**Kick-off: benchtop CNC micro milling machine, with its console and workbench**

Our dealer sets up complete workplaces in instrument workshops, one customer at a time. He has no small computer-controlled machine for fine drilling, engraving and milling, and his customers won't give floor space to a full-size one. He wants it to arrive as one workplace, ready to plug in. We plan 10 a year. It is a premium product: accuracy comes before cost.

**Work**
- Travel 160 mm left to right, 100 mm front to back, 100 mm vertically.
- Work with fixture up to 5 kg; a hand clamp for pieces up to 30 mm thick that survives 150 N on its handle.
- Cutters with 3 mm shanks. A 1 mm cutter must reach 50 m/min. Drill thrust up to 100 N.
- Traverse at least 1.2 m/min on every axis.
- Position read to 0.001 mm; holes repeat within 0.005 mm.
- The operator can set the tool over a scribed mark anywhere in the working area, seeing the mark at least 8 times enlarged.

**Site**
- Bay 1700 wide, 800 deep, 1800 mm high, drawers shut. The goods lift takes 300 kg.
- Work surface 900 to 1100 mm above the floor. Nothing may rock when someone leans on the bench with 300 N from the side.
- 230 V socket, 1000 W. Programs arrive over a V.24 line.
- Brass and steel chips, brushed-on oil.
- Lockable drawers for cutters and gauges, 10 kg in each, one key for all.

**Safety**
- One failed contact or stuck switch must not keep a drive powered after an emergency stop.
- The head must not drop when power fails.

We have a toolroom, a sheet-metal and welding shop and an assembly room. Foundries, moulders, extruders, grinders, platers, board makers and the usual component dealers are in reach.

## Design

## What the cutter asks for

A 1 mm cutter at 50 m/min turns at 50/(π × 0.001) = 15,900 rpm, so I take a 20,000 rpm spindle. The largest cutting force is the 100 N drill thrust. Forces are small; stiffness, straight guides and clean screws matter more than power.

## Frame and slides

| Choice | Taken | Rejected, and why |
|---|---|---|
| Frame | one column, spindle 142 mm before its face | Portal: the X slide is 418 mm long and moves 160, so the legs would stand over 578 mm apart and shut in both sides |
| X and Y slides | beds move, sole up, on fixed carriages | Fixed beds: each would show two 14 mm slots upward, under the chips |
| Axis motor | folded back beside the bed, belt 2:1 | In line: a 130 mm motor plus coupling on the end, against a 50 mm belt box |
| Spindle drive | motor above, disc coupling | Belt: the 98 mm motor would sit at least 79 mm to the side, and its belt would always pull on the spindle bearings |

The direct spindle costs height: with the head up, the machine reaches 769 mm above the bench.

## One slide, three times

Each slide is an iron bed with two size 15 miniature rails, four blocks and a ground 12 × 2 mm ball screw. Two angular-contact bearings fix the screw at the belt end; the other end floats. A 0.18 Nm servo gives 0.18 × 2 × 0.85 × 2π/0.002 = 960 N, rated at 900 N with 3.2 A. To leave the 1000 W socket something for losses, the amplifier holds it to 2 A: 900 × 2/3.2 ≈ 560 N.

| Axis | Needed (cutting, 1 m/s², weight) | Rated | Speed |
|---|---|---|---|
| X | 100 + 30 = 130 N | 560 N | 2 m/min |
| Y | 100 + 18 = 118 N | 560 N | 2 m/min |
| Z | 100 + 17 + 170 = 287 N | 560 N | 1.5 m/min |

The bearing cap's two M3 screws are in this path. At the drive's 1800 N peak they take 1800/(2 × 5.03 mm²) = 179 MPa; class 8.8 yields at 640 MPa, and each screw must be tightened beyond 900 N, or the cap lifts.

A glass scale read to 0.5 µm closes each loop, so belt stretch and screw error don't enter the reading. A limit switch trips 1 mm past the travel, and rubber buffers stand 6 mm past it.

The Z motor has a 0.5 Nm spring brake: 0.5 × 2 × 2π/0.002 = 3.1 kN against 170 N of head.

## Spindle cartridge

The shaft runs in two 15 × 32 × 9 mm bearings, 128 mm between centres, with the cutter's tip 34.5 mm below the lower one. The lower bearing sits against a shoulder and takes drill thrust. The upper one floats on a spring, so heat hardly changes the preload: 5.7 N/mm × 16 mm ≈ 91 N. An ER8 collet takes the 3 mm shanks. The sleeve's top end also centres the motor housing.

## Finding the mark

A microscope in the head throws a 2.5 times image on a ground glass with a cross-hair; the front lens enlarges it 4 times more. The objective can't share the spindle's axis, so it stands 42 mm to the left and the control adds the offset.

## Holding the work

A screw vice on the table opens to 35 mm. Its screw pulls the jaw, so it isn't loaded as a strut. At 150 N in the middle of the handle, the screw's 6.5 mm stem takes 150 × 22 = 3.3 Nm of torque and, where it leaves the body, 150 × 64 = 9.6 Nm of bending: about 370 MPa together. Tempered 42CrMo4 yields at about 900 MPa at this size and bears that, but the stem's pin hole, 10 mm farther out, needs a test.

## Castings and bench

Base and column are grey iron, for damping and for thick seats where the slides bolt on. The column is weakest at its throat, where the cable hatch is cut: I ≈ 4.8 × 10⁶ mm⁴. With that section all the way up, 100 N at the drill lifts the spindle by about 3 µm. The slides add to this.

Three feet let the base stand without twist on a wooden top. The drawer cabinet reaches the floor and carries the top too, so the machine stands in a 531 mm span. There 95 kg bends the 50 mm plywood by about 0.04 mm (PL³/48EI, E = 9 GPa).

## Materials and processes at ten a year

Only the two castings earn patterns. Nearly all the rest comes from bar, tube and sheet.

| Pieces | Material | Process | What it asks of the shape |
|---|---|---|---|
| Base, column | grey iron | sand cast, milled | draft, walls about 10 mm, raised or recessed seats |
| Beds, carriages, table, head bracket, spindle block | cast iron bar | milled, ground | flat lands that a grinder can reach |
| Belt housings, end plates, head housing, optics body | aluminium 6061 | milled | pocket corners to suit the cutter |
| Spindle sleeve, shaft | 42CrMo4, 16MnCr5 | turned, hardened, ground | seats on one axis |
| Vice body and jaw; nut; screw | C45; phosphor bronze; 42CrMo4 | milled; milled; turned | soft nut on hard screw |
| Slide covers | DC01; stainless on X | laser cut, folded | inside bend radius of one thickness |
| Console, operator box, cabinet | DC01 | laser cut, folded, mostly welded | flat blanks |
| Legs, stretchers, cabinet posts | S235 tube | sawn, welded | square cuts |
| Bench top | plywood | routed | plain outline |

Guides, ball screws, bearings, motors, scales, lenses, control, monitor, drawer slides and lock are bought.

## Power, stops and cables

Either contact of the emergency stop cuts the coils of both contactors, which stand in series before the axis supply and the spindle. Two force-guided relays in series also inhibit the amplifiers and close the Z brake. With a single relay, a welded contact or a stuck start button would close the contactors again when the emergency stop is released. With two, the other relay still opens, and the start button works only on being let go, once both have dropped. Nine cables run through one hose from column to console. Moving cables hang in free loops.

## Assembly and service

The head is squared and the screw bearings aligned in a trial fit; their dowel holes are then reamed through both pieces, so alignment survives painting and repair. The cross table is built upside down on the table's back, Y first, then X, set on the base and bolted from below. Column slide, head, spindle and motor follow, then hose and console.

A belt is reached through a lid with four screws. The spindle cartridge lifts out only after the motor housing is off. The cross table's four screws are undone from under the bench, with a long key through four 20 mm holes in its top. Without these the machine would have to be tilted, with hands under 95 kg.

## Check against the brief

| Target | Verdict |
|---|---|
| Travel 160 × 100 × 100 mm | met; but the spindle stands 12 mm left of centre, so the last 10 mm of X lie beyond the table's left edge; the table's new place on the longer slide must cover them |
| 5 kg on the table | met for drive force; accuracy under load to be tested |
| Clamp 30 mm, 150 N | 35 mm: met; 150 N: to be tested, about 370 MPa in the screw's stem |
| 3 mm shanks, 50 m/min at 1 mm | met: 63 m/min |
| 100 N thrust, 1.2 m/min | met: 560 N; slowest axis 1.5 m/min |
| Read 0.001 mm | met: 0.5 µm |
| Repeat 0.005 mm | to be tested |
| Mark seen 8 times enlarged, everywhere | 10 times: met; everywhere: missed, 118 of the 160 mm; X must travel 160 + 42 = 202 mm, on a longer slide; its end would then stop 79 − 42 = 37 mm from the operator box and could crush a hand, so console and box must move 65 mm to the right, which leaves 102 mm; the 160 mm that cutter and microscope share would run 31 mm past the table's left edge, so the table's place on the slide has to be worked out too |
| Bay 1700 × 800 × 1800 mm | met: 1500 × 717 × 1609 |
| 300 kg | met: about 240 kg, estimated |
| Work surface 900 to 1100 mm | met: 1000 mm |
| 300 N lean | to be tested; each leg bends 0.2 mm; neither legs nor cabinet can be levelled, so adjustable feet must be added for uneven floors |
| 1000 W | to be tested: at 3.2 A a servo, 461 (servos) + 400 (spindle) + 130 (rest) = 991 W would leave only 9 W for transformer losses; each servo is held to 2 A continuous, so 288 + 400 + 130 = 818 W leaves 182 W for losses, still to be measured |
| V.24 | met: socket on the console's side |
| Chips and oil | X and Y: slots face down; Z: its two upright slots stay open toward the cutter, to be tested; oil drains through the base onto the bench top, so a tray there has to be worked out |
| Drawers 10 kg, one key | met: slides rated 35 kg a pair; one bar locks all five |
| Emergency stop | met by the circuit: while the button is pressed, either contact cuts both contactors; after its release, neither one welded relay nor a stuck start button can close them again |
| Head holds | met while the belt is whole; missed if it breaks |

Trade-offs, some of which must still change:
- There is no guard round the cutter: missed. The machine must come with a clear screen whose two-contact door switch stops the spindle and leaves the axes only slow handwheel moves. How it clears the rising head and the 418 + 42 + 202 = 662 mm that the longer X slide sweeps, and how its switch joins the stop circuit, has to be worked out.
- The Z brake acts through the belt. If that breaks, only friction holds the head. The brake must sit on the screw, where it holds 0.5 × 2π/0.002 = 1.57 kN, and close when scale and motor disagree. A longer screw end, the brake's seat and its cable way have to be worked out.
- The X scale lies 75 mm below the table's surface, so 10 µrad of tilt shows as 0.75 µm at the work.
- A downward pull on the cutter above about 91 N overcomes the spindle's spring. How hard a 3 mm end mill pulls has to be measured before release; if it pulls harder, the spring must be stronger.
- The vice's crank is only 22 mm long. One of 38 mm would pass about 9 mm over the X belt box; this one leaves a finger 9 + 16 = 25 mm, but costs 1 − 22/38 = 42 % of the clamping force.

The model that follows doesn't have the longer X slide, the clear screen, the brake on the Z screw, the bench's adjustable feet or the oil tray yet. All five must be in before we release the machine.

design.py (build123d, millimetres) builds the pieces and their assembly, and ends with product, the parts list, where each made piece names the folder of its shop programs. Its other words: bodies: what moves as one, the first standing still; joins: how the copies of a body hold; joints: a tree, each at 0 in the pose drawn; stops: copies that meet at the end of a range; loops: pins that close a linkage; couples: gears, screws, belts and cables; springs: their two ends; cables: drawn only; order: each copy with the way it comes from, and how far; show: about six seconds of the product at work; carries: the load of its use; yearly: how many are made in a year; spec: the ratings, loads, sizes and flows of such a product; drives: what moves each axis; tools: tool points with their payload; tolerances: datums, sizes and fits that matter, by piece. Part 1 of 4:

FILE: design.py
"""10/16 benchtop CNC micro milling machine, with its console and workbench."""

import functools
import math
from collections import defaultdict, namedtuple

from build123d import *


# Threads: pitch, clearance hole, counterbore, clinch nut's hole and cap head
PITCH = {3: 0.5, 4: 0.7, 5: 0.8, 6: 1, 8: 1.25, 10: 1.5}
CLEAR = {3: 3.4, 4: 4.5, 5: 5.5, 6: 6.6, 8: 9, 10: 11}
SINK = {3: 6, 4: 8, 5: 9.5, 6: 11, 8: 14, 10: 18}
CLINCH_HOLE = {3: 4.2, 4: 5.4}
HEAD_D = {3: 5.5, 4: 7, 5: 8.5, 6: 10, 8: 13, 10: 16}
LEAD_IN, REAMED = 0.4, 0.2
EDGE_BREAK = 0.3  # on cut edges that a hand meets
DOWEL, DOWEL_L, DOWEL_IN, DOWEL_SEAT = 4, 12, 7, 3.99  # the pin is pressed into one piece and slips into the other
LARGE_DOWEL, LARGE_DOWEL_L = 8, 20
DIAMOND_PLAY, DIAMOND_LAND, DIAMOND_WAIST = 0.02, 0.2, 0.6  # a diamond pin's head: under the hole, and its lands and waist over the diameter
PIN_COLLAR, PIN_COLLAR_T, PIN_RECESS, PIN_RECESS_DEPTH = 0.75, 1, 1, 1.1  # its collar is shut in between the two pieces
LARGE_PIN_OVERSIZE = 0.02  # p6, so that the pin can't turn
CAP_GAP = 0.3  # a bearing cap stands off its housing, so that it clamps the outer rings

# Bench
BENCH_W, BENCH_D, BENCH_T, BENCH_H = 1500, 700, 50, 840
UNDER = BENCH_H - BENCH_T
KEY_WAY_D = 20  # holes in the top, through which a key reaches the cross table's screws
LEG, LEG_WALL, LEG_X, LEG_Y = 60, 2, 604, (60, 640)
LEG_PLATE_W, LEG_PLATE_D, LEG_PLATE_T = 186, 76, 5
LEG_L = UNDER - 2 * LEG_PLATE_T
LEG_SCREWS = [(x, y) for x in (-76, 76) for y in (-24, 24)]
GUSSET_W, GUSSET_H, GUSSET_T, STRETCHER, STRETCHER_Z = 63, 76, 3, 40, 150
CABINET_X, CABINET_Y, CABINET_W, CABINET_D = 208, 30, 604, 570
POST, SKIN, PAN_H = 40, 1, 37
POST_X = CABINET_W / 2 - SKIN - POST / 2
POST_Y = (POST / 2, CABINET_D - POST / 2)
OPENING = POST_X - POST / 2
CABINET_SCREWS = [(x, y) for x in (-220, 220) for y in (80, 490)]
LOCK_X, LOCK_DROP, LOCK_D = 162, 21, 16
LOCK_L, LOCK_TAIL, ROD_D, ROD_Y, ROD_PINS = 22, 36, 6, (24, 568), (30, 531)
CAM_D, CAM_THROW, CAM_Y = 18, 4, (526, 544)  # half a turn lowers the lock bar by 8
LOCK_BAR_W, LOCK_BAR_T, LOCK_BAR_Y, LOCK_BAR_Z, LOCK_BAR_PLAY = 44, 2, (538, 558), (95, 800), 0.3
CATCH_W, CATCH_T, CATCH_Y, CATCH_LIP, CATCH_PLAY = 20, 2, (500, 544), 8, 2
DRAWERS = [(60, 13), (80, 34), (100, 22), (200, 41), (200, 41)]  # front height, pull below its top
DRAWER_TOP, DRAWER_GAP, FRONT_T = 751, 2, 1.5
TRAY_L, TRAY_DROP = 525, 12
TRAY_SHALLOW, TRAY_DEEP = 42, 150
RUNNER_W, RUNNER_H, RUNNER_T, RUNNER_L, RUNNER_TRAVEL = 12.7, 35, 1.2, 560, 400  # 22 inch ball slide
RUNNER_Y, RUNNER_DROP, RUNNER_PILOT, TRAY_SCREWS, ACCESS_D = 2, 21, 3.3, (60, 360), 10
TRAY_HALF, ACCESS_Y = OPENING - RUNNER_W, POST_Y[0] + RUNNER_TRAVEL
PULL_W, PULL_H, PULL_OUT, PULL_R, PULL_CAP = 468, 24, 22, 12, 13
PULL_WALL, PULL_BACK, PULL_SCREWS, PULL_SCREW_Z = 2, 5, (-200, 0, 200), -14
LABEL_W, LABEL_H, LABEL_T = 518, 8, 3

# Base and column, from the middle of the base's front edge on the bench
MACHINE_AT = (-328, 110, BENCH_H)
BASE_W, BASE_D, BASE_H, BASE_LIFT = 400, 530, 70, 2
BASE_TAPER, BASE_R, BASE_EDGE, BASE_NOSE, BASE_SLOPE = 7, 18, 7, 16, 102
BASE_RISE = (BASE_H - BASE_NOSE) / BASE_SLOPE
BASE_WALL, BASE_DECK, BASE_RIB = 10, 13, 9
RELIEF_HALF, RELIEF_DEPTH, RELIEF_END = 80, 5, 300
RELIEF_R = 12
DRAINS, DRAIN_D, DRAIN_CUP, DRAIN_Z = [(x, y) for x in (-60, 60) for y in (180, 285)], 6.6, 16, 61
FEET = [(-160, 130), (160, 130), (0, 462)]
FOOT_SEAT, BOLT_SEAT, SPOT_FACE = 14, 36, 2
COLUMN_FACE, COLUMN_THROAT, COLUMN_BACK, COLUMN_TOP = 378, 416, 515, 486  # the table stays a finger's 25 off the throat
COLUMN_FOOT_X, COLUMN_TOP_X = (-70, 84), (-84, 60)
THROAT_Z, COLUMN_KNEE, COLUMN_CROWN = (184, 228), 340, 460
COLUMN_WALL, COLUMN_SOLE, COLUMN_DRAFT, COLUMN_PARTING = 10, 26, 2, 435
FACE_WALL = 14
COLUMN_BOLTS = [(x, y) for x in (-38, 50) for y in (440, 488)]
COLUMN_PINS = [(-38, 464), (50, 464)]
HATCH_X, HATCH_Z = (-38, 42), (115, 305)
HATCH_SCREWS = [(x, z) for x in (-46, 50) for z in (125, 295)]
COVER_EARTH, COLUMN_EARTHS = (20, 130), [(0, 320), (22, 320), (-22, 320)]
TERMINALS = {"Signal terminal block": (COLUMN_THROAT, COLUMN_WALL, 149), "Terminal block": (COLUMN_FACE, FACE_WALL, 270)}  # wall's face, wall, height
TERMINAL_X, TERMINAL_D, TERMINAL_FOOT, TERMINAL_SCREWS = sum(HATCH_X) / 2, 30, 4, [(-28, -14), (28, -14)]
HOSE_X, HOSE_Y, HOSE_Z, HOSE_D, HOSE_BORE, HOSE_PITCH = 75, 456, 120, 54, 40, 9
HOSE_FLANGE, HOSE_FLANGE_T = 68, 5
HOSE_SCREWS = [(a, b) for a in (-27, 27) for b in (-27, 27)]
INLET_D, INLET_SEAT, EXIT_D, GROMMET_D = 20, 26, 12, 10  # cable ways; the plugs pass before the split grommets go in
INLET_CHAMFER = 2  # runs out in the cast skin round each spot face
X_INLET, Y_INLET, Z_INLET, MOTOR_INLET = (10, 112), (470, 112), (430, 318), (415, 444)

# Slides: x along the travel, y across, z from the bed's sole toward its covers
# The Z bed is fixed and its carriage moves. The X and Y beds ride sole up on fixed carriages, so that their slots look down, away from chips and fingers.
Slide = namedtuple("Slide", "travel carriage blocks bolts cheek sole end rail hem cover_screw_z cover_screws")
LONG = Slide(travel=160, carriage=152, blocks=53, bolts=(-53, 53), cheek=41, sole=-8, end=16, rail=320, hem=-4, cover_screw_z=1, cover_screws=(-140, -60, 60, 140))
SHORT = Slide(travel=100, carriage=112, blocks=33, bolts=(-51, -33, 33, 51), cheek=36, sole=0, end=10, rail=220, hem=22.5, cover_screw_z=26, cover_screws=(-105, 0, 105))
SLIDE_HALF, COVER_T, BED_H, BED_FLOOR, BED_WALL, BED_END = 82, 1, 32, 9, 5, 10
BED_HALF = SLIDE_HALF - COVER_T
BED_CHAMFER = 1.2  # room for the inside radius of the side covers' bend
SOLE_HALF, SOLE_H = 74, 4  # the ground land of a bed
BUFFER, OVERRUN, TRIP, BUFFER_AT = 4, 6, 1, (-60, 27)  # a limit trips 1 past the travel, and the axis stops within 3 more
GROOVE_HALF, GROOVE_Z, SCREW_Z, SCREW_D, LEAD = 20, 5, 18, 12, 2
RAIL_Y, RAIL_Z, RAIL_W, RAIL_H, RAIL_PITCH = 38, 8, 15, 10, 40  # size 15 miniature guide
BLOCK_L, BLOCK_W = 42, 32
BLOCK_HOLES = [(x, y) for x in (-10, 10) for y in (-12.5, 12.5)]
DECK_Z, DECK_T, DECK_HALF, DECK_WEB = 24, 7, 72, 2.5  # the carriage's plate
SCREW_WAY_W, SCREW_WAY_DEPTH = 12, 1  # a groove in the plate, in which the ball screw runs free
CHEEK_Y, CHEEK_W, CHEEK_PIN = 52, 12, 16
CHEEK_PINS = [(-CHEEK_PIN, CHEEK_Y), (CHEEK_PIN, -CHEEK_Y)]
BED_BOLTS = [(x, y) for x in (-CHEEK_Y, CHEEK_Y) for y in (SHORT.bolts[0], SHORT.bolts[-1])]
BED_PINS, BED_BOLT_SEAT = [(y, -x) for x, y in CHEEK_PINS], 4
NUT_D, NUT_FLANGE, NUT_BLOCK_L, NUT_BLOCK_W, NUT_BLOCK_H, EAR = 20, 5, 22, 38, 24, 29.5
NUT_HOLES = [(14.5 * math.cos(math.radians(a)), 14.5 * math.sin(math.radians(a))) for a in (30, 150, 210, 330)]
EAR_HOLES = [(x, y) for x in (-5.5, 5.5) for y in (-24.5, 24.5)]
SENSOR_Y, SCALE_W, SCALE_T, READER_L, READER_HOLES = 61.5, 12, 7, 30, (-10, 10)
DATUM, DATUM_W = 1, SCALE_W + 0.3  # scale and reading head lie against the inner flank of a milled seat, parallel to the rails
DATUM_Y = SENSOR_Y + (DATUM_W - SCALE_W) / 2
EXIT_X, EXIT_Z, FLOOR_EXIT = -78, 15.5, (66, SENSOR_Y)
SENSOR_H, SWITCH_SPOT, SWITCH_SETTING, REFERENCE_X = 8.2, 7, 1.5, -55
SCALE_WAY_W, SCALE_WAY_Z, SCALE_POCKET_D = 16, 16, 20
BOX_L, BOX_Y, BOX_Z, BOX_WALL, LID_T = 47, (-82, 139), (1, 45), 17, 3
LID_SCREWS = [(y, z) for y in (-76, 133) for z in (7, 39)]
LID_PLUG_AT, LID_PLUG_D = (-66, 23), 8
END_SCREWS = [(y, z) for y in (-45, 45) for z in (12, 24)]
END_SCREW_SEAT, END_PINS = 12, (-32, 32)
CAP_T, CAP_SCREWS = 5, (-15, 15)
SERVO_Y, SERVO_Z, SERVO_D, SERVO_L, BRAKE_L, SERVO_PILOT = 114, 23, 40, 130, 40, 18
SERVO_HOLES = [(a, b) for a in (-10, 10) for b in (-10, 10)]
SMALL_PULLEY, LARGE_PULLEY, BELT_X, BELT_W = 11.4, 23.4, -31.5, 10  # T2.5, 15 and 30 teeth
PULLEY_END, PINION_SCREW, LOCKNUT_L = BELT_X - 0.5, -35, 8
SERVO_SEAT, SERVO_HOLE_D = 20, 4.5  # the servo shifts 0.75 each way to tension its belt
COVER_SCREW_Y = 33
COVER_HALF = CHEEK_Y - CHEEK_W / 2 - 1
STRIP_X, STRIP_Z, STRIP_T, STRIP_SCREW, STRIP_SCREW_Z = (-188, 192), (3, 38), 2, 7, 10
X_SLIDE_Y, SPINDLE_X, SPINDLE_Y, Z_BED_TOP, Z_POSE = 205, -12, 236, 488, -2
Y_SETBACK = SPINDLE_Y - X_SLIDE_Y
X_TOP = BASE_H + 2 * SCREW_Z - LONG.sole
Y_TOP = X_TOP + SHORT.cheek

# Table and vice
TABLE_Y, TABLE_T = (-125.5, 136), 10
TABLE_PITCH = 32
TABLE_HOLES = [(i * TABLE_PITCH, j * TABLE_PITCH) for i in range(-2, 3) for j in (-0.5, 0.5, 1.5, 2.5)]  # M5 for clamping
VICE_X, VICE_HALF, VICE_BED, VICE_H, VICE_AXIS = (-129, 20), 24, 19, 41, 9
FIXED_JAW, JAW_L, JAW_TAIL, WORK_T, JAW_OPENING = -9.5, 50, 58, 5, 30
VICE_BOLTS = [(x, y * TABLE_PITCH) for x in (-TABLE_PITCH, 0) for y in (-0.5, 0.5)]
VICE_SLOT, VICE_NUT_L, VICE_NUT_X, JAW_SCREWS = (-98, -14), 30, -28, (-8, 8)
VICE_THREAD, VICE_GROOVE, VICE_GROOVE_DEPTH = (38, 112), (4.5, 14), 1.5
VICE_NECK, VICE_CHANNEL, VICE_LEDGE, VICE_TENON = 14, 19, 6, 2
JAW_PLAY = 0.02  # the jaw's sole is ground until the nut's ledge slides with this play
VICE_BOLT_SEAT, VICE_STEM, CROSS_PIN = 7, 6.5, 2.5
CRANK_HUB_L, CRANK_HUB_D, CRANK_THROW, CRANK_T, CRANK_PIN = 24, 15, 22, 4, 10  # the handle passes a finger's 25 over the X belt box

# Head: from the spindle's axis, heights from the bench
HEAD_Z, BRACKET_HALF, BRACKET_H, BRACKET_T, BRACKET_R = 318, 60, 124, 10, 14
BRACKET_BOLTS = [(x, z) for x in (-CHEEK_Y, CHEEK_Y) for z in (-54, 0, 54)]
BRACKET_PINS = [(CHEEK_Y, 33), (-CHEEK_Y, -33)]
Z_PLATE_T, Z_PLATE_TOP, Z_PLATE_SEAT = 12, 59, 6
BRACKET_PIN_DEPTH = DOWEL_IN + 1.5  # blind, so that the drill stops short of the carriage
PIN_DRILL_POINT = (DOWEL - REAMED) / 2 / math.tan(math.radians(59))
BLOCK_HALF, BLOCK_FRONT, BLOCK_BACK, BLOCK_Z = 30, -32, 50, (263, 367)
BLOCK_BOLTS = [(x, z) for x in (-18, 18) for z in (-38, 22)]
BLOCK_PINS = (-46, 38)
KNOB_Z, KNOB_SCREWS, KNOB_FLANGE_T = 314, (-24, 24), 8
PAD_D, PAD_L, KNOB_STEM, KNOB_THREAD = 10, 7.5, 17, 14
HOUSING_X, HOUSING_Y, HOUSING_H, HOUSING_WALL, PLATE_T = (-128, 50), (-71, 54), 111, 10, 3
LUG_END, LUG_T, ROOM_END = 78, 14, 36
LUG_SCREWS = [(x, 68) for x in (-21, -7, 7, 21)]
PLATE_SCREWS = [(-119, 5), (-32, 5), (3, 5), (-119, 106), (41, 106)]
SCREEN_AT, BEZEL_D, BEZEL_L, LENS_D, OPTICS_BORE = (-69, 66), 66, 18, 56, 50
OPTICS_X, OPTICS_Y, OPTICS_TOP, OPTICS_SCREWS, OPTICS_SEAT = (-85, -28), (-28, 14), 90, [(-77, -18), (-62, 4)], 6
PRISM, LIGHT_WAY, APERTURE, GLASS_D, GLASS_T = 16, 14, 11, 20, 2
BEZEL_SCREWS = [(-20.5, -20.5), (20.5, 20.5)]
# The objective stands beside the spindle at its Y and is sharp 11 below the cutter's tip; it enlarges 2.5 times, the screen lens 4 times more
OBJECTIVE_X, OBJECTIVE_D, OBJECTIVE_L, OBJECTIVE_OUT, LAMP_D, OPTICS_SET_SCREWS = -42, 15, 44, 18, 10, (30, 83)
METER_X, METER_Z, METER_SCREWS, TOGGLE_Z = -14, 87, (48, 97.5), 21
HEAD_OUTLET = (-88, 44)
NOSE_Z, NOSE_D, SLEEVE_D, SLEEVE_L, TOOL_OUT = 235, 38, 45, 156, 22
SLEEVE_FIT, SLEEVE_BORE, FLANGE_D, FLANGE_T = SLEEVE_D - 0.01, 27, 60, 6
FLANGE_SCREWS = [(26.5 * math.cos(math.radians(a)), 26.5 * math.sin(math.radians(a))) for a in range(45, 360, 90)]
RING_D, RING_PITCH, RING_CORE, RING_THREAD, RING_L, RING_HOLES = 34, 0.75, 33.2, 6, 8, [(-13.5, 0), (13.5, 0)]
BEARING_D, JOURNAL_D, BEARING_W, SPACER_L, SPACER_D = 32, 15, 9, 119, 18  # 7002 C, back to back
SPACER_BORE, COLLAR_D, SEAL_GAP = JOURNAL_D + 0.01, 20, 0.15
STACK_TOP = RING_L + 2 * BEARING_W + SPACER_L
SPINDLE_NUT_D, SPINDLE_NUT_L, SPINDLE_NUT_LAND = 24, 7, 1  # its raised face bears on the inner ring only, clear of the bearing's seal
# The lower bearing is clamped and takes the plunge; the upper one floats, and a spring of 5.7 N/mm preloads both with 90 N, hot or cold
THRUST_L, SPRING_D, SPRING_WIRE, SPRING_COILS, SPRING_FREE, SPRING_L = 10, 31, 2.5, 3, 36, 20
SPRING_SEAT = STACK_TOP - BEARING_W - THRUST_L - SPRING_L
SLEEVE_SCREWS = [(19.25, 0), (0, 19.25), (-19.25, 0), (0, -19.25)]
STUB_Z, STUB_D, STUB_L = 161, 10, 20
SPANNER_HOLES, SPANNER_PIN = [(-7.75, 0), (7.75, 0)], 2.5  # a pin spanner holds the spindle against the collet nut
COUPLING_Z, COUPLING_D, COUPLING_L, COUPLING_HUB = 20, 28, 84, 16
COUPLING_SCREWS = [(9.5, z) for z in (9, COUPLING_L - 9)]
MOTOR_D, MOTOR_L, TACHO_D, TACHO_L, TACHO_VENT_Z = 98, 158, 72, 72, 28
MOTOR_PILOT, MOTOR_SHAFT, MOTOR_SHAFT_L = 60, 11, 23  # IEC 63 B14
MOTOR_HOLES = [(a, b) for a in (-26.5, 26.5) for b in (-26.5, 26.5)]  # IEC 63 B14

# Console, from the middle of its plinth's front edge on the bench
CONSOLE_AT, CONSOLE_TURN = (233, 271, BENCH_H), -12.5
CONSOLE_HALF, CONSOLE_D, CONSOLE_H, SHEET, RUBBER = 200, 410, 566, 1.5, 3
INSIDE = CONSOLE_HALF - SHEET
FACE_Y, KINK_Z, DESK_L, DESK_TILT, PLINTH_H, PANEL_T, SEAM_X = 61, 374, 276, 22, 88, 3, 86
UPPER_H = CONSOLE_H - KINK_Z
CHIN = (FACE_Y - DESK_L * math.sin(math.radians(DESK_TILT)), KINK_Z - DESK_L * math.cos(math.radians(DESK_TILT)))
BAR_W, BAR_T, PANEL_EDGE, BAR_HOLES = 10, 6, 7, (-193, 79, 93, 193)
MONITOR_AT, MONITOR_KNOBS = (-56, 95), [(-180, 39), (63, 39)]
LAMPS, HANDWHEEL_AT = [(133, 165), (155, 165)], (141, 73)
KEY, KEY_PITCH = 13, 19
KEYPADS = [(-14, 208, 4, 5), (-147, 119, 5, 4), (-34, 81, 5, 2)]  # first key, columns, rows
LIGHT_KEYS = [(0, 0, 0), (0, 1, 0), (0, 2, 0), (0, 3, 0), (0, 0, 1), (0, 0, 2), (0, 0, 3), (1, 0, 3), (2, 3, 1), (2, 4, 1)]
PILOTS = [(-28, 189 - k * KEY_PITCH) for k in range(3)] + [(-34 + k * KEY_PITCH, y) for k in range(5) for y in (49, 94)] + [(-90, 49), (-71, 49)]
DISPLAYS, ENTRY_AT, CONTROL_KNOBS = [(-106, 245 - 43 * k) for k in range(3)], (15, 247), [(-166, 25), (-129, 25)]
PLUG_AT, PLUG_SCREWS = (144, 50), [(x, y) for y in (19, 11) for x in (-33, 33)]
SOCKET_AT, SOCKET_SCREWS = (223, 68), (-30, 30)
CHASSIS_Y, CHASSIS_Z, CHASSIS_H, CHASSIS_T = 385, 25, 340, 4
FAN_AT, MAINS_AT = (-100, 480), (150, 400)
FLOOR_EARTH, REAR_EARTH = (170, 240), (100, 400)
VENTS = [(-100, 330), (0, 330), (100, 330)]  # air comes in through the floor, under the amplifiers and the transformer
FAN_SCREWS = [(a, b) for a in (-36, 36) for b in (-36, 36)]
Unit = namedtuple("Unit", "w h d places")  # on the mounting plate
UNITS = {
    "Transformer": Unit(120, 90, 100, [(110, 80)]),
    "Servo amplifier": Unit(32, 100, 110, [(-150, 85), (-100, 85), (-50, 85)]),
    "Spindle controller": Unit(44, 100, 110, [(5, 85)]),
    "Power supply": Unit(50, 90, 90, [(40, 245)]),
    "Contactor": Unit(45, 60, 70, [(120, 245), (170, 245)]),
    "Braking resistor": Unit(20, 70, 20, [(185, 80)]),
    "Earth bar": Unit(12, 90, 14, [(-8, 245)]),
}
BOARD_AT, BOARD_W, BOARD_H, BOARD_T, STANDOFF = (-105, 245), 140, 90, 1.6, 12
BOARD_PLUGS = {"supply": (50, -35), "stop": (20, -35), "machine": (-26, -35), "contactor": (48, 35), "amplifiers": (25, 35), "control": (-12, 35), "fan": (-48, 35)}
BOARD_HOLES = [(x, y) for x in (-65, 65) for y in (-40, 40)]

# Operator box
DESK_AT, DESK_HALF, DESK_D, DESK_FRONT, DESK_BACK = (-50, -228), 147, 200, 57, 95
DESK_SLOPE = math.degrees(math.atan2(DESK_BACK - DESK_FRONT, DESK_D))
BUTTONS = [(-108, 100), (-108, 65), (-59, 140), (-59, 50), (-10, 129), (-10, 97), (13, 34), (64, 34), (115, 34)]
STOP_AT, POT_AT, SWITCH_AT, BUTTON_HOLE = (97, 138), (40, 71), (88, 76), 22.5  # IEC 60947-5-1
GLAND_AT, GLAND_D, OPERATOR_CABLE = (168, 20), 16, 9
DESK_SCREWS = [(x, y) for x in (-120, 120) for y in (12, DESK_D - 12)]

UP, DOWN, LEFT, RIGHT, FRONT, BACK = (0, 0, 1), (0, 0, -1), (-1, 0, 0), (1, 0, 0), (0, -1, 0), (0, 1, 0)
CUT = Mode.SUBTRACT


# Features


def both(half, middle=0):
    return middle - half, middle + half


def facing(point, way):
    return Location(Plane(point, z_dir=way))


def slab(x, y, z, mode=Mode.ADD):
    with Locations((sum(x) / 2, sum(y) / 2, sum(z) / 2)):
        Box(abs(x[1] - x[0]), abs(y[1] - y[0]), abs(z[1] - z[0]), mode=mode)


def rods(points, way, d, length, mode=Mode.ADD):
    with Locations(*[facing(p, way) for p in points]):
        Cylinder(d / 2, length, align=(Align.CENTER, Align.CENTER, Align.MIN), mode=mode)


def drill(points, way, d, depth):
    rods(points, way, d, depth, CUT)


def lead_in(points, way, d, size=LEAD_IN):
    with Locations(*[facing(p, way) for p in points]):
        Cone(d / 2 + size, d / 2, size, align=(Align.CENTER, Align.CENTER, Align.MIN), mode=CUT)


def seat(points, way, d, depth):
    drill(points, way, d, depth)
    lead_in(points, way, d)


def blind_seat(points, way, d, depth):
    seat(points, way, d, depth)
    drill(points, way, d - REAMED, depth + 1)


def collar_recess(pins, way, d):
    """The second pin of a pair is the diamond pin."""
    drill(pins[1:], way, d + 2 * PIN_RECESS, PIN_RECESS_DEPTH)


def blind_thread(points, way, m, depth):
    drill(points, way, m, depth)
    drill(points, way, m - PITCH[m], depth + 3 * PITCH[m])


def counterbore(points, way, m, depth, sink):
    drill(points, way, CLEAR[m], depth)
    drill(points, way, SINK[m], sink)


def oblong(a, b, r=0):
    return [(a[0], b[0], r), (a[1], b[0], r), (a[1], b[1], r), (a[0], b[1], r)]


def outline(plane, corners):
    """A sketch through corners (a, b) or (a, b, radius)."""
    with BuildSketch(plane, mode=Mode.PRIVATE) as sketch:
        with BuildLine():
            Polyline(*[c[:2] for c in corners], close=True)
        make_face()
        for corner in corners:
            if len(corner) > 2 and corner[2]:
                fillet(sketch.vertices().sort_by_distance((*corner[:2], 0))[0], corner[2])
    return sketch.sketch


def square_to(axis, at):
    return {"X": Plane.YZ.offset(at), "Y": Plane.XZ.offset(-at), "Z": Plane.XY.offset(at)}[axis]


def prism(axis, corners, span, mode=Mode.ADD):
    way = {"X": RIGHT, "Y": BACK, "Z": UP}[axis]
    extrude(outline(square_to(axis, min(span)), corners), abs(span[1] - span[0]), dir=way, mode=mode)


def tapered(axis, sections, mode=Mode.ADD):
    loft([outline(square_to(axis, at), corners) for at, corners in sections], ruled=True, mode=mode)


def turned(profile, mode=Mode.ADD):
    """A body about Z through (diameter, z)."""
    revolve(outline(Plane.XZ, [(p[0] / 2, *p[1:]) for p in profile]), Axis.Z, mode=mode)


def folded(line, t):
    """The section of a sheet that lies left of the line, with an inside bend radius of one thickness."""
    ways = [(Vector(b) - Vector(a)).normalized() for a, b in zip(line, line[1:])]
    near, far = [], []
    for point, a, b in zip(line, ways[:1] + ways, ways + ways[-1:]):
        turn = a.cross(b).Z
        across = Vector(point) + Vector(-a.Y - b.Y, a.X + b.X) * (t / (1 + a.dot(b)))
        radii = (0, 0) if abs(turn) < 1e-6 else (2 * t, t) if turn > 0 else (t, 2 * t)
        near.append((*point, radii[0]))
        far.append((across.X, across.Y, radii[1]))
    return near + far[::-1]


def rim_edges(faces):
    edges = [edge for face in faces for edge in face.edges()]
    return [edge for edge in edges if sum(edge.is_same(other) for other in edges) == 1]


def break_edges(sheet, t, size):
    """Breaks the cut edges of a sheet t thick; size 0 leaves them as they come off the laser."""
    if size:
        chamfer(rim_edges(face for face in sheet.faces() if any(abs(edge.length - t) < 1e-4 for edge in face.edges())), size)


def level(points, z=0, about=(0, 0)):
    return [(about[0] + x, about[1] + y, z) for x, y in points]


def cheek_bolts(s):
    return [(x, y) for x in s.bolts for y in both(CHEEK_Y)]


# Base and column

SADDLE_BOLTS, SADDLE_PINS = ([(-x, X_SLIDE_Y + y) for x, y in holes] for holes in (cheek_bolts(LONG), CHEEK_PINS))
RELIEF = oblong(both(RELIEF_HALF), (BASE_SLOPE - 40, RELIEF_END), RELIEF_R)
HOSE_SEAT = oblong(both(HOSE_FLANGE / 2 + 1, HOSE_Y), both(HOSE_FLANGE / 2 + 1, HOSE_Z), 7)


@functools.cache
def base_hollow(stock=0):
    """The cells between the ribs; stock lies under the bosses for the feet."""
    half, under = BASE_W / 2, BASE_H - BASE_DECK
    inner, rib = half - BASE_WALL - 2, BASE_RIB / 2
    cells = [((-inner, -95 - rib), (13, 205, 360, BASE_D - 13)), ((-95 + rib, 95 - rib), (13, *both(CHEEK_Y, X_SLIDE_Y), 395, BASE_D - 13)), ((95 + rib, inner), (13, 205, 360, BASE_D - 13))]
    with BuildPart() as hollow:
        for x, ribs in cells:
            for y0, y1 in zip(ribs, ribs[1:]):
                y0, y1 = y0 + rib * (y0 != ribs[0]), y1 - rib * (y1 != ribs[-1])
                tapered("Z", [(0, oblong(x, (y0, y1), 12)), (under, oblong((x[0] + 2, x[1] - 2), (y0 + 2, y1 - 2), 10))])
        prism("X", [(0, BASE_NOSE - BASE_DECK), (BASE_SLOPE + 10, under + 10 * BASE_RISE), (0, BASE_H)], both(half), CUT)
        fillet(rim_edges(f for f in hollow.faces() if f.normal_at().Z > 0.5), 4)
        for points, z, d in ((FEET, FOOT_SEAT - stock, 32), (COLUMN_BOLTS, BOLT_SEAT, 30), (SADDLE_BOLTS, 0, 18)):
            with Locations(*level(points, z)):
                Cone(d / 2, d / 2 + 3, BASE_H - z, align=(Align.CENTER, Align.CENTER, Align.MIN), mode=CUT)
        fillet([e for e in hollow.edges().filter_by(GeomType.CIRCLE) if e.is_closed and abs(e.center().Z - under) < 0.01], 3)
    return hollow.part


@functools.cache
def base_skin():
    half = BASE_W / 2
    with BuildPart() as base:
        tapered("Z", [(BASE_LIFT, oblong(both(half), (0, BASE_D))), (BASE_H, oblong(both(half - BASE_TAPER), (BASE_TAPER, BASE_D - BASE_TAPER)))])
        fillet([e for e in base.edges() if e.bounding_box().size.Z > 1], BASE_R)
        prism("X", [(-10, BASE_NOSE - 10 * BASE_RISE), (BASE_SLOPE + 10, BASE_H + 10 * BASE_RISE), (-10, BASE_H + 10)], both(BASE_W), CUT)
        fillet(rim_edges(f for f in base.faces() if f.normal_at().Z > 0.5), BASE_EDGE)
    return base.part


def make_base():
    with BuildPart() as base:
        add(base_skin())
        add(base_hollow(), mode=CUT)
        prism("Z", RELIEF, (BASE_H - RELIEF_DEPTH, BASE_H), CUT)
        drill(level(DRAINS, BASE_H), DOWN, DRAIN_D, BASE_DECK)
        drill(level(DRAINS, BASE_H), DOWN, DRAIN_CUP, BASE_H - DRAIN_Z)
        with Locations(*[facing(p, DOWN) for p in level(DRAINS, DRAIN_Z)]):
            Cone(DRAIN_CUP / 2, 0, DRAIN_CUP / 2 / math.tan(math.radians(59)), align=(Align.CENTER, Align.CENTER, Align.MIN), mode=CUT)
        counterbore(level(SADDLE_BOLTS), UP, 5, BASE_H, BOLT_SEAT + SPOT_FACE)
        blind_seat(level(SADDLE_PINS, BASE_H - RELIEF_DEPTH), DOWN, DOWEL, DOWEL_IN)
        drill(level(COLUMN_BOLTS, BASE_H), DOWN, CLEAR[10], BASE_H)
        drill(level(COLUMN_BOLTS, BOLT_SEAT), UP, SINK[10], SPOT_FACE)
        seat(level(COLUMN_PINS, BASE_H), DOWN, LARGE_DOWEL, BASE_DECK)
        collar_recess(level(COLUMN_PINS, BASE_H), DOWN, LARGE_DOWEL)
        blind_thread(level(FEET, FOOT_SEAT), UP, 10, 24)
    return base.part


def column_sides(y, z, wall=0):
    """Left and right face of the column, which leans left and is drafted both ways from its parting line."""
    share = (z - BASE_H) / (COLUMN_TOP - BASE_H)
    draft = abs(y - COLUMN_PARTING) * math.tan(math.radians(COLUMN_DRAFT)) + wall
    left, right = (a + (b - a) * share for a, b in zip(COLUMN_FOOT_X, COLUMN_TOP_X))
    return left + draft, right - draft


def column_body(side_view, wall=0):
    low, high, back = BASE_H - 20, COLUMN_TOP + 20, COLUMN_BACK - wall + 0.5
    with BuildPart() as body:
        sections = []
        for z in (low, high):
            rows = [(column_sides(y, z, wall), y, r) for y, r in ((COLUMN_FACE - 10, 0), (COLUMN_PARTING, 0), (back, 12 - wall / 2))]
            sections.append((z, [(x[1], y, r) for x, y, r in rows] + [(x[0], y, r) for x, y, r in rows[::-1]]))
        tapered("Z", sections)
        prism("X", side_view, both(BASE_W), Mode.INTERSECT)
    return body.part


def front_flanks(body, before):
    return [e for e in body.edges() if abs(e.center().X) > 40 and e.bounding_box().size.Z > 4 and e.bounding_box().max.Y < before]


@functools.cache
def column_skin(stock=0):
    """The outside; stock lies on the sole."""
    sole, face, parting = BASE_H - stock, COLUMN_FACE, COLUMN_PARTING
    body = column_body([
        (COLUMN_THROAT, sole), (parting, sole - 0.7 * stock), (COLUMN_BACK, sole), (COLUMN_BACK, COLUMN_KNEE, 80),
        (COLUMN_CROWN, COLUMN_TOP - 2, 20), (parting, COLUMN_TOP), (face, COLUMN_TOP - 2), (face, THROAT_Z[1], 12), (COLUMN_THROAT, THROAT_Z[0], 40),
    ])
    with BuildPart() as skin:
        add(body)
        fillet(front_flanks(skin, COLUMN_THROAT + 1), 5)
    return skin.part


@functools.cache
def column_room():
    w = COLUMN_WALL
    body = column_body([
        (COLUMN_THROAT + w, BASE_H + COLUMN_SOLE, 5), (COLUMN_BACK - w, BASE_H + COLUMN_SOLE, 5), (COLUMN_BACK - w, COLUMN_KNEE - 2, 70),
        (COLUMN_CROWN - 7, COLUMN_TOP - w - 2, 10), (COLUMN_FACE + FACE_WALL, COLUMN_TOP - w - 2, 6), (COLUMN_FACE + FACE_WALL, THROAT_Z[1], 10), (COLUMN_THROAT + w, THROAT_Z[0] + 4, 40),
    ], w)
    with BuildPart() as room:
        add(body)
        fillet(front_flanks(room, COLUMN_THROAT + w + 1), 3)
    return room.part


def terminal_holes(name):
    face, _, height = TERMINALS[name]
    return [(TERMINAL_X + x, face, height + z) for x, z in TERMINAL_SCREWS]


def inlet_seat(at):
    """The middle of a spot face in the column's leaning left side."""
    return round(column_sides(*at)[0]) + SPOT_FACE, *at


def inlet_mouths():
    return [(x - SPOT_FACE - INLET_CHAMFER / 2, y, z) for x, y, z in map(inlet_seat, (Y_INLET, Z_INLET))]


def make_column():
    middle = (SPINDLE_X, Z_BED_TOP - bed_length(SHORT) / 2)
    on_face = lambda points: [(middle[0] + y, COLUMN_FACE, middle[1] - x) for x, y in points]
    with BuildPart() as column:
        add(column_skin())
        add(column_room(), mode=CUT)
        prism("Y", oblong(HATCH_X, HATCH_Z, 12), (COLUMN_BACK - 2 * COLUMN_WALL, COLUMN_BACK), CUT)
        blind_thread(level(COLUMN_BOLTS, BASE_H), UP, 10, 17)
        seat(level(COLUMN_PINS, BASE_H), UP, LARGE_DOWEL, COLUMN_SOLE + 1)
        blind_thread(on_face(BED_BOLTS), BACK, 5, 19)
        seat(on_face(BED_PINS), BACK, DOWEL_SEAT, FACE_WALL)
        collar_recess(on_face(BED_PINS), BACK, DOWEL)
        drill(on_face([FLOOR_EXIT]), BACK, EXIT_D, FACE_WALL)
        for name, (_, wall, _) in TERMINALS.items():
            drill(terminal_holes(name), BACK, 4, wall)
        drill([(x, COLUMN_BACK, z) for x, z in HATCH_SCREWS], FRONT, 4, COLUMN_WALL)
        prism("X", HOSE_SEAT, (HOSE_X, BASE_W), CUT)
        drill([(HOSE_X, HOSE_Y, HOSE_Z)], LEFT, HOSE_BORE, 15)
        blind_thread([(HOSE_X, HOSE_Y + a, HOSE_Z + b) for a, b in HOSE_SCREWS], LEFT, 4, 9)
        drill([(X_INLET[0], COLUMN_THROAT, X_INLET[1])], BACK, INLET_D, COLUMN_WALL + 1)
        for way, d in ((LEFT, INLET_SEAT), (RIGHT, INLET_D)):
            drill([inlet_seat(Y_INLET), inlet_seat(Z_INLET)], way, d, COLUMN_WALL + 2)
        lead_in(inlet_mouths(), RIGHT, INLET_SEAT, INLET_CHAMFER)
        drill([(100, *MOTOR_INLET)], LEFT, GROMMET_D, 60)
        drill([(x, COLUMN_BACK, z) for x, z in COLUMN_EARTHS], FRONT, CLEAR[4], COLUMN_WALL)
    return column.part


def make_column_cover():
    with BuildPart() as cover:
        prism("Z", oblong((HATCH_X[0] - 15, HATCH_X[1] + 15), (HATCH_Z[0] - 10, HATCH_Z[1] + 10), 6), (0, 2))
        drill(level(HATCH_SCREWS + [COVER_EARTH]), UP, CLEAR[4], 2)
    return cover.part


# Slides

NUT_WINDOW = oblong(both(25), both(NUT_BLOCK_W / 2 + 0.2), 4.5)


def bed_length(s):
    return s.travel + s.carriage + 2 * (BED_END + BUFFER + OVERRUN)


def scale_length(s):
    """The scale covers the whole reading head from buffer to buffer."""
    return s.travel + READER_L + 2 * OVERRUN


def scale_pocket(s, way):
    """Room beyond the bed's end for the scale, so that the glass is never the stop."""
    drill([(0, SENSOR_Y, SCREW_Z)], way, SCALE_POCKET_D, (scale_length(s) - s.carriage) / 2 - BED_END - 1)


def rail_holes(s):
    count = math.ceil(s.rail / RAIL_PITCH)
    return [(k - (count - 1) / 2) * RAIL_PITCH for k in range(count)]


def block_places(s):
    return [(x, y) for y in both(RAIL_Y) for x in both(s.blocks)]


def switch_places(s):
    """Reference, near and far limit; the scale's steel carrier holds the limits closed until its end leaves one."""
    limit = (scale_length(s) - s.travel) / 2 - TRIP + SWITCH_SPOT
    return REFERENCE_X, -limit, limit


def scale_holes(s):
    return [(x, SENSOR_Y) for x in both(s.carriage / 2 - 14)]


def cover_holes(s):
    return [(x, y) for x in both((bed_length(s) - BED_END) / 2) for y in both(COVER_SCREW_Y)]


def end_pins(x):
    return [(x, y, SCREW_Z) for y in END_PINS]


def bed_tub(s):
    return oblong(both(bed_length(s) / 2 - BED_END), both(BED_HALF - BED_WALL), 8.5)


def rail_seat(s, y):
    return oblong(both(bed_length(s) / 2 - BED_END), both(RAIL_W / 2 + 0.05, y), 5.5)


READER_SEAT = oblong(both(READER_L / 2 + 6), both(DATUM_W / 2, DATUM_Y), 4.5)


def make_bed(s, setback=0, cables_through_floor=False):
    half, sole = bed_length(s) / 2, (-setback, 0)
    tap = blind_thread if s is LONG else drill  # no hole opens in the X bed's bare top
    with BuildPart() as bed:
        slab(both(half), both(SOLE_HALF), (s.sole, s.sole + SOLE_H))
        slab(both(half), both(BED_HALF), (s.sole + SOLE_H, BED_H))
        chamfer(bed.edges().filter_by(Axis.X).group_by(Axis.Z)[-1], BED_CHAMFER)
        prism("Z", bed_tub(s), (BED_FLOOR, BED_H), CUT)
        slab(both(half), both(GROOVE_HALF), (GROOVE_Z, BED_H), CUT)
        slab(both(half), both(SCALE_WAY_W / 2, SENSOR_Y), (SCALE_WAY_Z, BED_H), CUT)
        prism("Z", READER_SEAT, (BED_FLOOR - DATUM, BED_FLOOR), CUT)
        for y in both(RAIL_Y):
            prism("Z", rail_seat(s, y), (RAIL_Z, BED_FLOOR), CUT)
            tap([(x, y, RAIL_Z) for x in rail_holes(s)], DOWN, 3, RAIL_Z)
        counterbore(level(BED_BOLTS, BED_FLOOR, sole), DOWN, 5, BED_H, BED_FLOOR - BED_BOLT_SEAT)
        drill(level(BED_PINS, GROOVE_Z, sole), DOWN, DOWEL, BED_H)
        tap([(x, SENSOR_Y, BED_FLOOR) for x in switch_places(s) + READER_HOLES], DOWN, 3, BED_FLOOR)
        blind_thread(level(cover_holes(s), BED_H), DOWN, 3, 7)
        for x, way in ((-half, RIGHT), (half, LEFT)):
            drill([(x, y, z) for y, z in END_SCREWS], way, 5, BED_END)
            seat(end_pins(x), way, DOWEL_SEAT, BED_END)
        for y, way in ((-BED_HALF, BACK), (BED_HALF, FRONT)):
            tap([(x, y, s.cover_screw_z) for x in s.cover_screws], way, 3, 7)
        if cables_through_floor:
            drill([(*FLOOR_EXIT, BED_FLOOR)], DOWN, EXIT_D, BED_FLOOR)
        else:
            drill([(EXIT_X, BED_HALF, EXIT_Z)], FRONT, EXIT_D, BED_WALL)
    return bed.part


def make_x_bed():
    return make_bed(LONG)


def make_y_bed():
    return make_bed(SHORT, Y_SETBACK)


def make_z_bed():
    return make_bed(SHORT, cables_through_floor=True)


def make_carriage(s=SHORT):
    deck, top = DECK_Z + DECK_T, s.cheek
    with BuildPart() as carriage:
        slab(both(s.carriage / 2), both(DECK_HALF), (DECK_Z, deck))
        for y in both(CHEEK_Y):
            slab(both(s.carriage / 2), both(CHEEK_W / 2, y), (deck, top))
        prism("Z", NUT_WINDOW, (DECK_Z, deck), CUT)
        slab(both(s.carriage / 2), both(DATUM_W / 2, DATUM_Y), (DECK_Z, DECK_Z + DATUM), CUT)
        slab(both(s.carriage / 2), both(SCREW_WAY_W / 2), (DECK_Z, DECK_Z + SCREW_WAY_DEPTH), CUT)
        counterbore([p for block in block_places(s) for p in level(BLOCK_HOLES, top, block)], DOWN, 3, top, top - DECK_Z - DECK_WEB)
        counterbore(level(scale_holes(s), deck), DOWN, 3, DECK_T, DECK_T - DECK_WEB - DATUM)
        counterbore(level(EAR_HOLES, deck), DOWN, 4, DECK_T, 4)
        drill(level(cheek_bolts(s), top), DOWN, 5, top)
        seat(level(CHEEK_PINS, top), DOWN, DOWEL_SEAT, top)
        collar_recess(level(CHEEK_PINS, top), DOWN, DOWEL)
    return carriage.part


def make_saddle():
    return make_carriage(LONG)


def make_nut_block():
    half, ledge = NUT_BLOCK_L / 2, DECK_Z - SCREW_Z
    with BuildPart() as block:
        slab(both(half), both(NUT_BLOCK_W / 2), both(NUT_BLOCK_H / 2))
        slab(both(half), both(EAR), (ledge - 10, ledge))
        seat([(-half, 0, 0)], RIGHT, NUT_D, NUT_BLOCK_L)
        blind_thread([(-half, y, z) for y, z in NUT_HOLES], RIGHT, 4, 9)
        drill(level(EAR_HOLES, ledge), DOWN, 4, 10)
    return block.part


def make_belt_housing(mirrored=False):
    with BuildPart() as housing:
        prism("X", oblong(BOX_Y, BOX_Z, 2), (-BOX_L, 0))
        prism("X", oblong((BOX_Y[0] + 11, BOX_Y[1] - 10), (BOX_Z[0] + 3, BOX_Z[1] - 3), 6.5), (-BOX_L, -BOX_WALL), CUT)
        seat([(0, 0, SCREW_Z)], LEFT, 22, 14 - CAP_GAP)
        drill([(0, 0, SCREW_Z)], LEFT, 18, BOX_WALL)
        blind_thread([(0, y, SCREW_Z) for y in CAP_SCREWS], LEFT, 3, 10)
        drill([(0, SERVO_Y, SERVO_Z)], LEFT, SERVO_SEAT, BOX_WALL)
        drill([(0, SERVO_Y + a, SERVO_Z + b) for a, b in SERVO_HOLES], LEFT, SERVO_HOLE_D, BOX_WALL)
        counterbore([(-BOX_WALL, y, z) for y, z in END_SCREWS], RIGHT, 5, BOX_WALL, BOX_WALL - END_SCREW_SEAT)
        drill(end_pins(0), LEFT, DOWEL, BOX_WALL)
        blind_thread([(-BOX_L, y, z) for y, z in LID_SCREWS], RIGHT, 3, 7)
        blind_thread([(-STRIP_SCREW, BOX_Y[0], STRIP_SCREW_Z)], BACK, 3, 7)
        if mirrored:
            mirror(about=Plane.XZ, mode=Mode.REPLACE)
        scale_pocket(LONG, LEFT)
    return housing.part


def make_z_belt_housing():
    return make_belt_housing(mirrored=True)


def make_belt_lid():
    middle = (-sum(BOX_Y) / 2, -sum(BOX_Z) / 2)
    with BuildPart() as lid:
        prism("Z", oblong(both((BOX_Y[1] - BOX_Y[0]) / 2), both((BOX_Z[1] - BOX_Z[0]) / 2), 2), (0, LID_T))
        drill(level(LID_SCREWS, 0, middle), UP, CLEAR[3], LID_T)
        drill(level([LID_PLUG_AT], 0, middle), UP, LID_PLUG_D, LID_T)
    return lid.part


def make_bearing_cap():
    with BuildPart() as cap:
        prism("Z", oblong(both(GROOVE_HALF - 0.5), both(12.5), 3), (0, CAP_T))
        drill([(0, 0, 0)], UP, 14, CAP_T)
        drill([(x, 0, 0) for x in CAP_SCREWS], UP, CLEAR[3], CAP_T)
    return cap.part


def make_end_plate(s=SHORT):
    with BuildPart() as plate:
        prism("X", oblong(both(SLIDE_HALF), (BOX_Z[0], 2 * SCREW_Z - s.sole - BOX_Z[0]), 2), (0, s.end))
        seat([(0, 0, SCREW_Z)], RIGHT, 19, 7.5)  # the outer ring floats, H7
        counterbore([(s.end, y, z) for y, z in END_SCREWS], LEFT, 5, s.end, s.end - 4)
        drill(end_pins(0), RIGHT, DOWEL, s.end)
        scale_pocket(s, RIGHT)
        if s is LONG:
            blind_thread([(STRIP_SCREW, -SLIDE_HALF, STRIP_SCREW_Z)], BACK, 3, 7)
    return plate.part


def make_x_end_plate():
    return make_end_plate(LONG)


def make_top_cover(s=SHORT):
    with BuildPart() as cover:
        prism("Z", oblong(both(bed_length(s) / 2), both(COVER_HALF), 1), (0, COVER_T))
        drill(level(cover_holes(s)), UP, CLEAR[3], COVER_T)
    return cover.part


def make_x_top_cover():
    return make_top_cover(LONG)


def make_side_cover(s=SHORT):
    top = BED_H + COVER_T
    with BuildPart() as cover:
        prism("X", folded([(SLIDE_HALF, s.hem), (SLIDE_HALF, top), (CHEEK_Y + CHEEK_W / 2 + 1, top)], COVER_T), both(bed_length(s) / 2))
        drill([(x, SLIDE_HALF, s.cover_screw_z) for x in s.cover_screws], FRONT, CLEAR[3], COVER_T)
        if s.hem < EXIT_Z:
            drill([(EXIT_X, SLIDE_HALF, EXIT_Z)], FRONT, EXIT_D + 3, COVER_T)
    return cover.part


def make_x_side_cover():
    return make_side_cover(LONG)


def strip_holes():
    return [(x, 2 * SCREW_Z - LONG.cover_screw_z) for x in LONG.cover_screws] + [(x, STRIP_SCREW_Z) for x in both(bed_length(LONG) / 2 + STRIP_SCREW)]


def make_front_strip(edge=EDGE_BREAK):
    with BuildPart() as strip:
        prism("Z", oblong(STRIP_X, STRIP_Z, 1), (0, STRIP_T))
        break_edges(strip, STRIP_T, edge)
        drill(level(strip_holes()), UP, CLEAR[3], STRIP_T)
    return strip.part


# Table and vice

TABLE_BOLTS, TABLE_PINS = ([(-y, Y_SETBACK - x) for x, y in holes] for holes in (BED_BOLTS, BED_PINS))


def make_table():
    with BuildPart() as table:
        prism("Z", oblong(both(SLIDE_HALF), TABLE_Y, 2), (0, TABLE_T))
        drill(level(TABLE_HOLES + TABLE_BOLTS), UP, 5, TABLE_T)
        seat(level(TABLE_PINS), UP, DOWEL_SEAT, TABLE_T)
        collar_recess(level(TABLE_PINS), UP, DOWEL)
    return table.part


def vice_slot(width):
    return oblong(VICE_SLOT, both(width / 2), 5.5)

def make_vice_body():
    with BuildPart() as body:
        slab(VICE_X, both(VICE_HALF), (0, VICE_BED))
        slab((FIXED_JAW, VICE_X[1]), both(VICE_HALF), (VICE_BED, VICE_H))
        for y in both(VICE_HALF):
            slab(VICE_X, both(VICE_GROOVE_DEPTH, y), VICE_GROOVE, CUT)
        prism("Z", vice_slot(VICE_NECK), (0, VICE_BED), CUT)
        prism("Z", vice_slot(VICE_CHANNEL), (0, VICE_LEDGE), CUT)
        drill([(VICE_X[1], 0, VICE_AXIS)], LEFT, 8.2, VICE_X[1] - VICE_SLOT[1] + 5)
        drill([(VICE_X[1], 0, VICE_AXIS)], LEFT, 13, 5)
        drill([(VICE_X[0], 0, VICE_AXIS)], RIGHT, VICE_STEM + 0.2, VICE_SLOT[0] - VICE_X[0] + 5)
        counterbore(level(VICE_BOLTS, VICE_H), DOWN, 5, VICE_H, VICE_H - VICE_BOLT_SEAT)
    return body.part


JAW_MORTISE = oblong(both(VICE_NUT_L / 2 + 0.05, VICE_NUT_X), both(VICE_NECK / 2 + 6), 5.5)  # takes the nut's thrust


def make_vice_jaw():
    height = VICE_H - VICE_BED
    with BuildPart() as jaw:
        slab((-JAW_L, 0), both(VICE_HALF), (0, height))
        slab((-JAW_L - JAW_TAIL, -JAW_L), both(VICE_HALF), (0, 3))
        prism("Z", JAW_MORTISE, (0, VICE_TENON), CUT)
        counterbore([(VICE_NUT_X + x, 0, height) for x in JAW_SCREWS], DOWN, 4, height, height - 7)
        drill([(-10, -VICE_HALF, height / 2)], BACK, 5, 4)  # for a work stop
    return jaw.part


def make_vice_nut():
    with BuildPart() as nut:
        slab(both(VICE_NUT_L / 2), both(VICE_NECK / 2 - 0.05), (1, VICE_BED + VICE_TENON))
        slab(both(VICE_NUT_L / 2), both(VICE_CHANNEL / 2 - 0.3), (1, VICE_LEDGE - JAW_PLAY))
        drill([(-VICE_NUT_L / 2, 0, VICE_AXIS)], RIGHT, 8, VICE_NUT_L)
        drill([(x, 0, VICE_AXIS) for x in JAW_SCREWS], UP, 4, VICE_BED)
    return nut.part


def make_vice_screw():
    length, thread_end = VICE_X[1] - VICE_X[0] + CRANK_HUB_L - 6, VICE_THREAD[1]
    with BuildPart() as screw:
        turned([(0, 0), (12, 0), (12, 5), (8, 5), (8, thread_end - 1), (VICE_STEM, thread_end), (VICE_STEM, length - 0.5), (VICE_STEM - 1, length), (0, length)])
        drill([(0, -4, VICE_X[1] - VICE_X[0] + CRANK_PIN + 0.2)], BACK, CROSS_PIN, 8)
    return screw.part


def make_crank_hub():
    d, end = CRANK_HUB_D, CRANK_HUB_L + CRANK_T
    with BuildPart() as hub:
        turned([(VICE_STEM + 0.05, 0), (12, 0), (12, 5), (d, 6.5), (d, CRANK_HUB_L), (10, CRANK_HUB_L), (10, end), (VICE_STEM + 0.05, end)])
        drill([(0, -d, CRANK_PIN)], BACK, CROSS_PIN, 2 * d)
    return hub.part


def make_crank_arm():
    with BuildPart() as arm:
        extrude(two_wheels(CRANK_HUB_D + 2, 14, CRANK_THROW), CRANK_T)
        drill([(0, 0, 0)], UP, 10.2, CRANK_T)
        drill([(CRANK_THROW, 0, 0)], UP, 7.2, CRANK_T)
    return arm.part


def make_crank_pin():
    with BuildPart() as pin:
        turned([(0, 0), (7, 0), (7, CRANK_T), (10, CRANK_T), (10, 6), (8, 17), (6, 17), (6, 39.5), (5, 40), (0, 40)])  # knurled under the handle
    return pin.part


def make_crank_handle():
    with BuildPart() as handle:
        turned([(5.9, 0), (11, 0), (9, 12, 30), (14, 32, 25), (7, 46, 2), (0, 46), (0, 29), (5.9, 29)])
    return handle.part


def two_wheels(d1, d2, span):
    """The outline round two circles, the second at x = span."""
    lean = math.asin((d1 - d2) / 2 / span)
    a, b = (Vector(x + d / 2 * math.sin(lean), d / 2 * math.cos(lean)) for x, d in ((0, d1), (span, d2)))
    with BuildSketch(mode=Mode.PRIVATE) as sketch:
        with BuildLine():
            ThreePointArc(a, (-d1 / 2, 0), (a.X, -a.Y))
            Line((a.X, -a.Y), (b.X, -b.Y))
            ThreePointArc((b.X, -b.Y), (span + d2 / 2, 0), b)
            Line(b, a)
        make_face()
    return sketch.sketch


# Head

HEAD_DROP = Z_BED_TOP - bed_length(SHORT) / 2 - Z_POSE - HEAD_Z  # the head hangs below its carriage, so that the cutter comes down to 1 over the table
HOUSING_Z = HEAD_Z + BRACKET_H / 2
BRACKET_BACK = COLUMN_FACE - SHORT.cheek - Z_PLATE_T - SPINDLE_Y
Z_PLATE_BOLTS = cheek_bolts(SHORT)[:6]
FLANGE_Z = BLOCK_Z[1] - NOSE_Z
HOUSING_ROOM = oblong((HOUSING_X[0] + 7, HOUSING_X[1] - 7), (HOUSING_WALL, HOUSING_H - HOUSING_WALL), 11)


def under_bracket(holes, depth=0):
    return [(HEAD_DROP - z, x, Z_PLATE_T - depth) for x, z in holes]


def make_z_plate():
    with BuildPart() as plate:
        prism("Z", oblong((-Z_PLATE_TOP, HEAD_DROP + BRACKET_H / 2), both(BRACKET_HALF), 1), (0, Z_PLATE_T))
        counterbore(level(Z_PLATE_BOLTS, Z_PLATE_T), DOWN, 5, Z_PLATE_T, Z_PLATE_T - Z_PLATE_SEAT)
        drill(level(CHEEK_PINS), UP, DOWEL, Z_PLATE_T)
        drill(under_bracket(BRACKET_BOLTS), DOWN, 5, Z_PLATE_T)
        seat(under_bracket(BRACKET_PINS), DOWN, DOWEL_SEAT, BRACKET_PIN_DEPTH)
        with Locations(*[facing(p, DOWN) for p in under_bracket(BRACKET_PINS, BRACKET_PIN_DEPTH)]):
            Cone((DOWEL - REAMED) / 2, 0, PIN_DRILL_POINT, align=(Align.CENTER, Align.CENTER, Align.MIN), mode=CUT)
    return plate.part


def make_head_bracket():
    face = BRACKET_BACK - BRACKET_T
    side = [(BLOCK_HALF, BLOCK_BACK, 0), (BLOCK_HALF, face, BRACKET_R), (BRACKET_HALF, face, 0), (BRACKET_HALF, BRACKET_BACK, 0)]
    with BuildPart() as bracket:
        prism("Z", side + [(-x, y, r) for x, y, r in side[::-1]], both(BRACKET_H / 2))
        counterbore([(x, face, z) for x, z in BRACKET_BOLTS], BACK, 5, BRACKET_T, 6)
        drill([(x, face, z) for x, z in BRACKET_PINS], BACK, DOWEL, BRACKET_T)
        counterbore([(x, BRACKET_BACK, z) for x, z in BLOCK_BOLTS], FRONT, 8, BRACKET_BACK, BRACKET_BACK - BLOCK_BACK - 16)
        blind_seat([(0, BLOCK_BACK, z) for z in BLOCK_PINS], BACK, LARGE_DOWEL, LARGE_DOWEL_L / 2 + 1)
        blind_thread(level(LUG_SCREWS, BRACKET_H / 2), DOWN, 6, 14)
    return bracket.part


def make_spindle_block():
    low, high = (z - HEAD_Z for z in BLOCK_Z)
    with BuildPart() as block:
        prism("Z", [(-BLOCK_HALF, BLOCK_FRONT, 2), (BLOCK_HALF, BLOCK_FRONT, 2), (BLOCK_HALF, BLOCK_BACK), (-BLOCK_HALF, BLOCK_BACK)], (low, high))
        seat([(0, 0, high)], DOWN, SLEEVE_D, high - low)
        blind_thread([(x, BLOCK_BACK, z) for x, z in BLOCK_BOLTS], FRONT, 8, 17)
        blind_seat([(0, BLOCK_BACK, z) for z in BLOCK_PINS], FRONT, LARGE_DOWEL, LARGE_DOWEL_L / 2)
        collar_recess([(0, BLOCK_BACK, z) for z in BLOCK_PINS], FRONT, LARGE_DOWEL)
        blind_thread(level(FLANGE_SCREWS, high), DOWN, 4, 12)
        drill([(0, BLOCK_FRONT, KNOB_Z - HEAD_Z)], BACK, PAD_D, 14)
        blind_thread([(x, BLOCK_FRONT, KNOB_Z - HEAD_Z) for x in KNOB_SCREWS], BACK, 4, 10)
    return block.part


def make_clamp_flange():
    with BuildPart() as flange:
        prism("Z", [(-35, 0, 6), (0, -28, 18), (35, 0, 6), (0, 28, 18)], (0, KNOB_FLANGE_T))
        drill([(0, 0, 0)], UP, 8, KNOB_FLANGE_T)
        drill([(x, 0, 0) for x in KNOB_SCREWS], UP, CLEAR[4], KNOB_FLANGE_T)
    return flange.part


def make_clamp_pad():
    return make_pin(PAD_D - 0.1, PAD_L)


def make_clamp_screw():
    stem = KNOB_STEM
    with BuildPart() as screw:
        turned([(0, 0), (6, 0), (8, 1), (8, stem), (19, stem), (20, stem + 1), (20, stem + 19), (18, stem + 20), (0, stem + 20)])  # knurled under the knob
    return screw.part


def make_clamp_knob():
    with BuildPart() as knob:
        turned([(9, 0), (30, 0), (36, 4), (36, 14, 4), (26, 23), (19.9, 23), (19.9, 5), (9, 5)])
    return knob.part
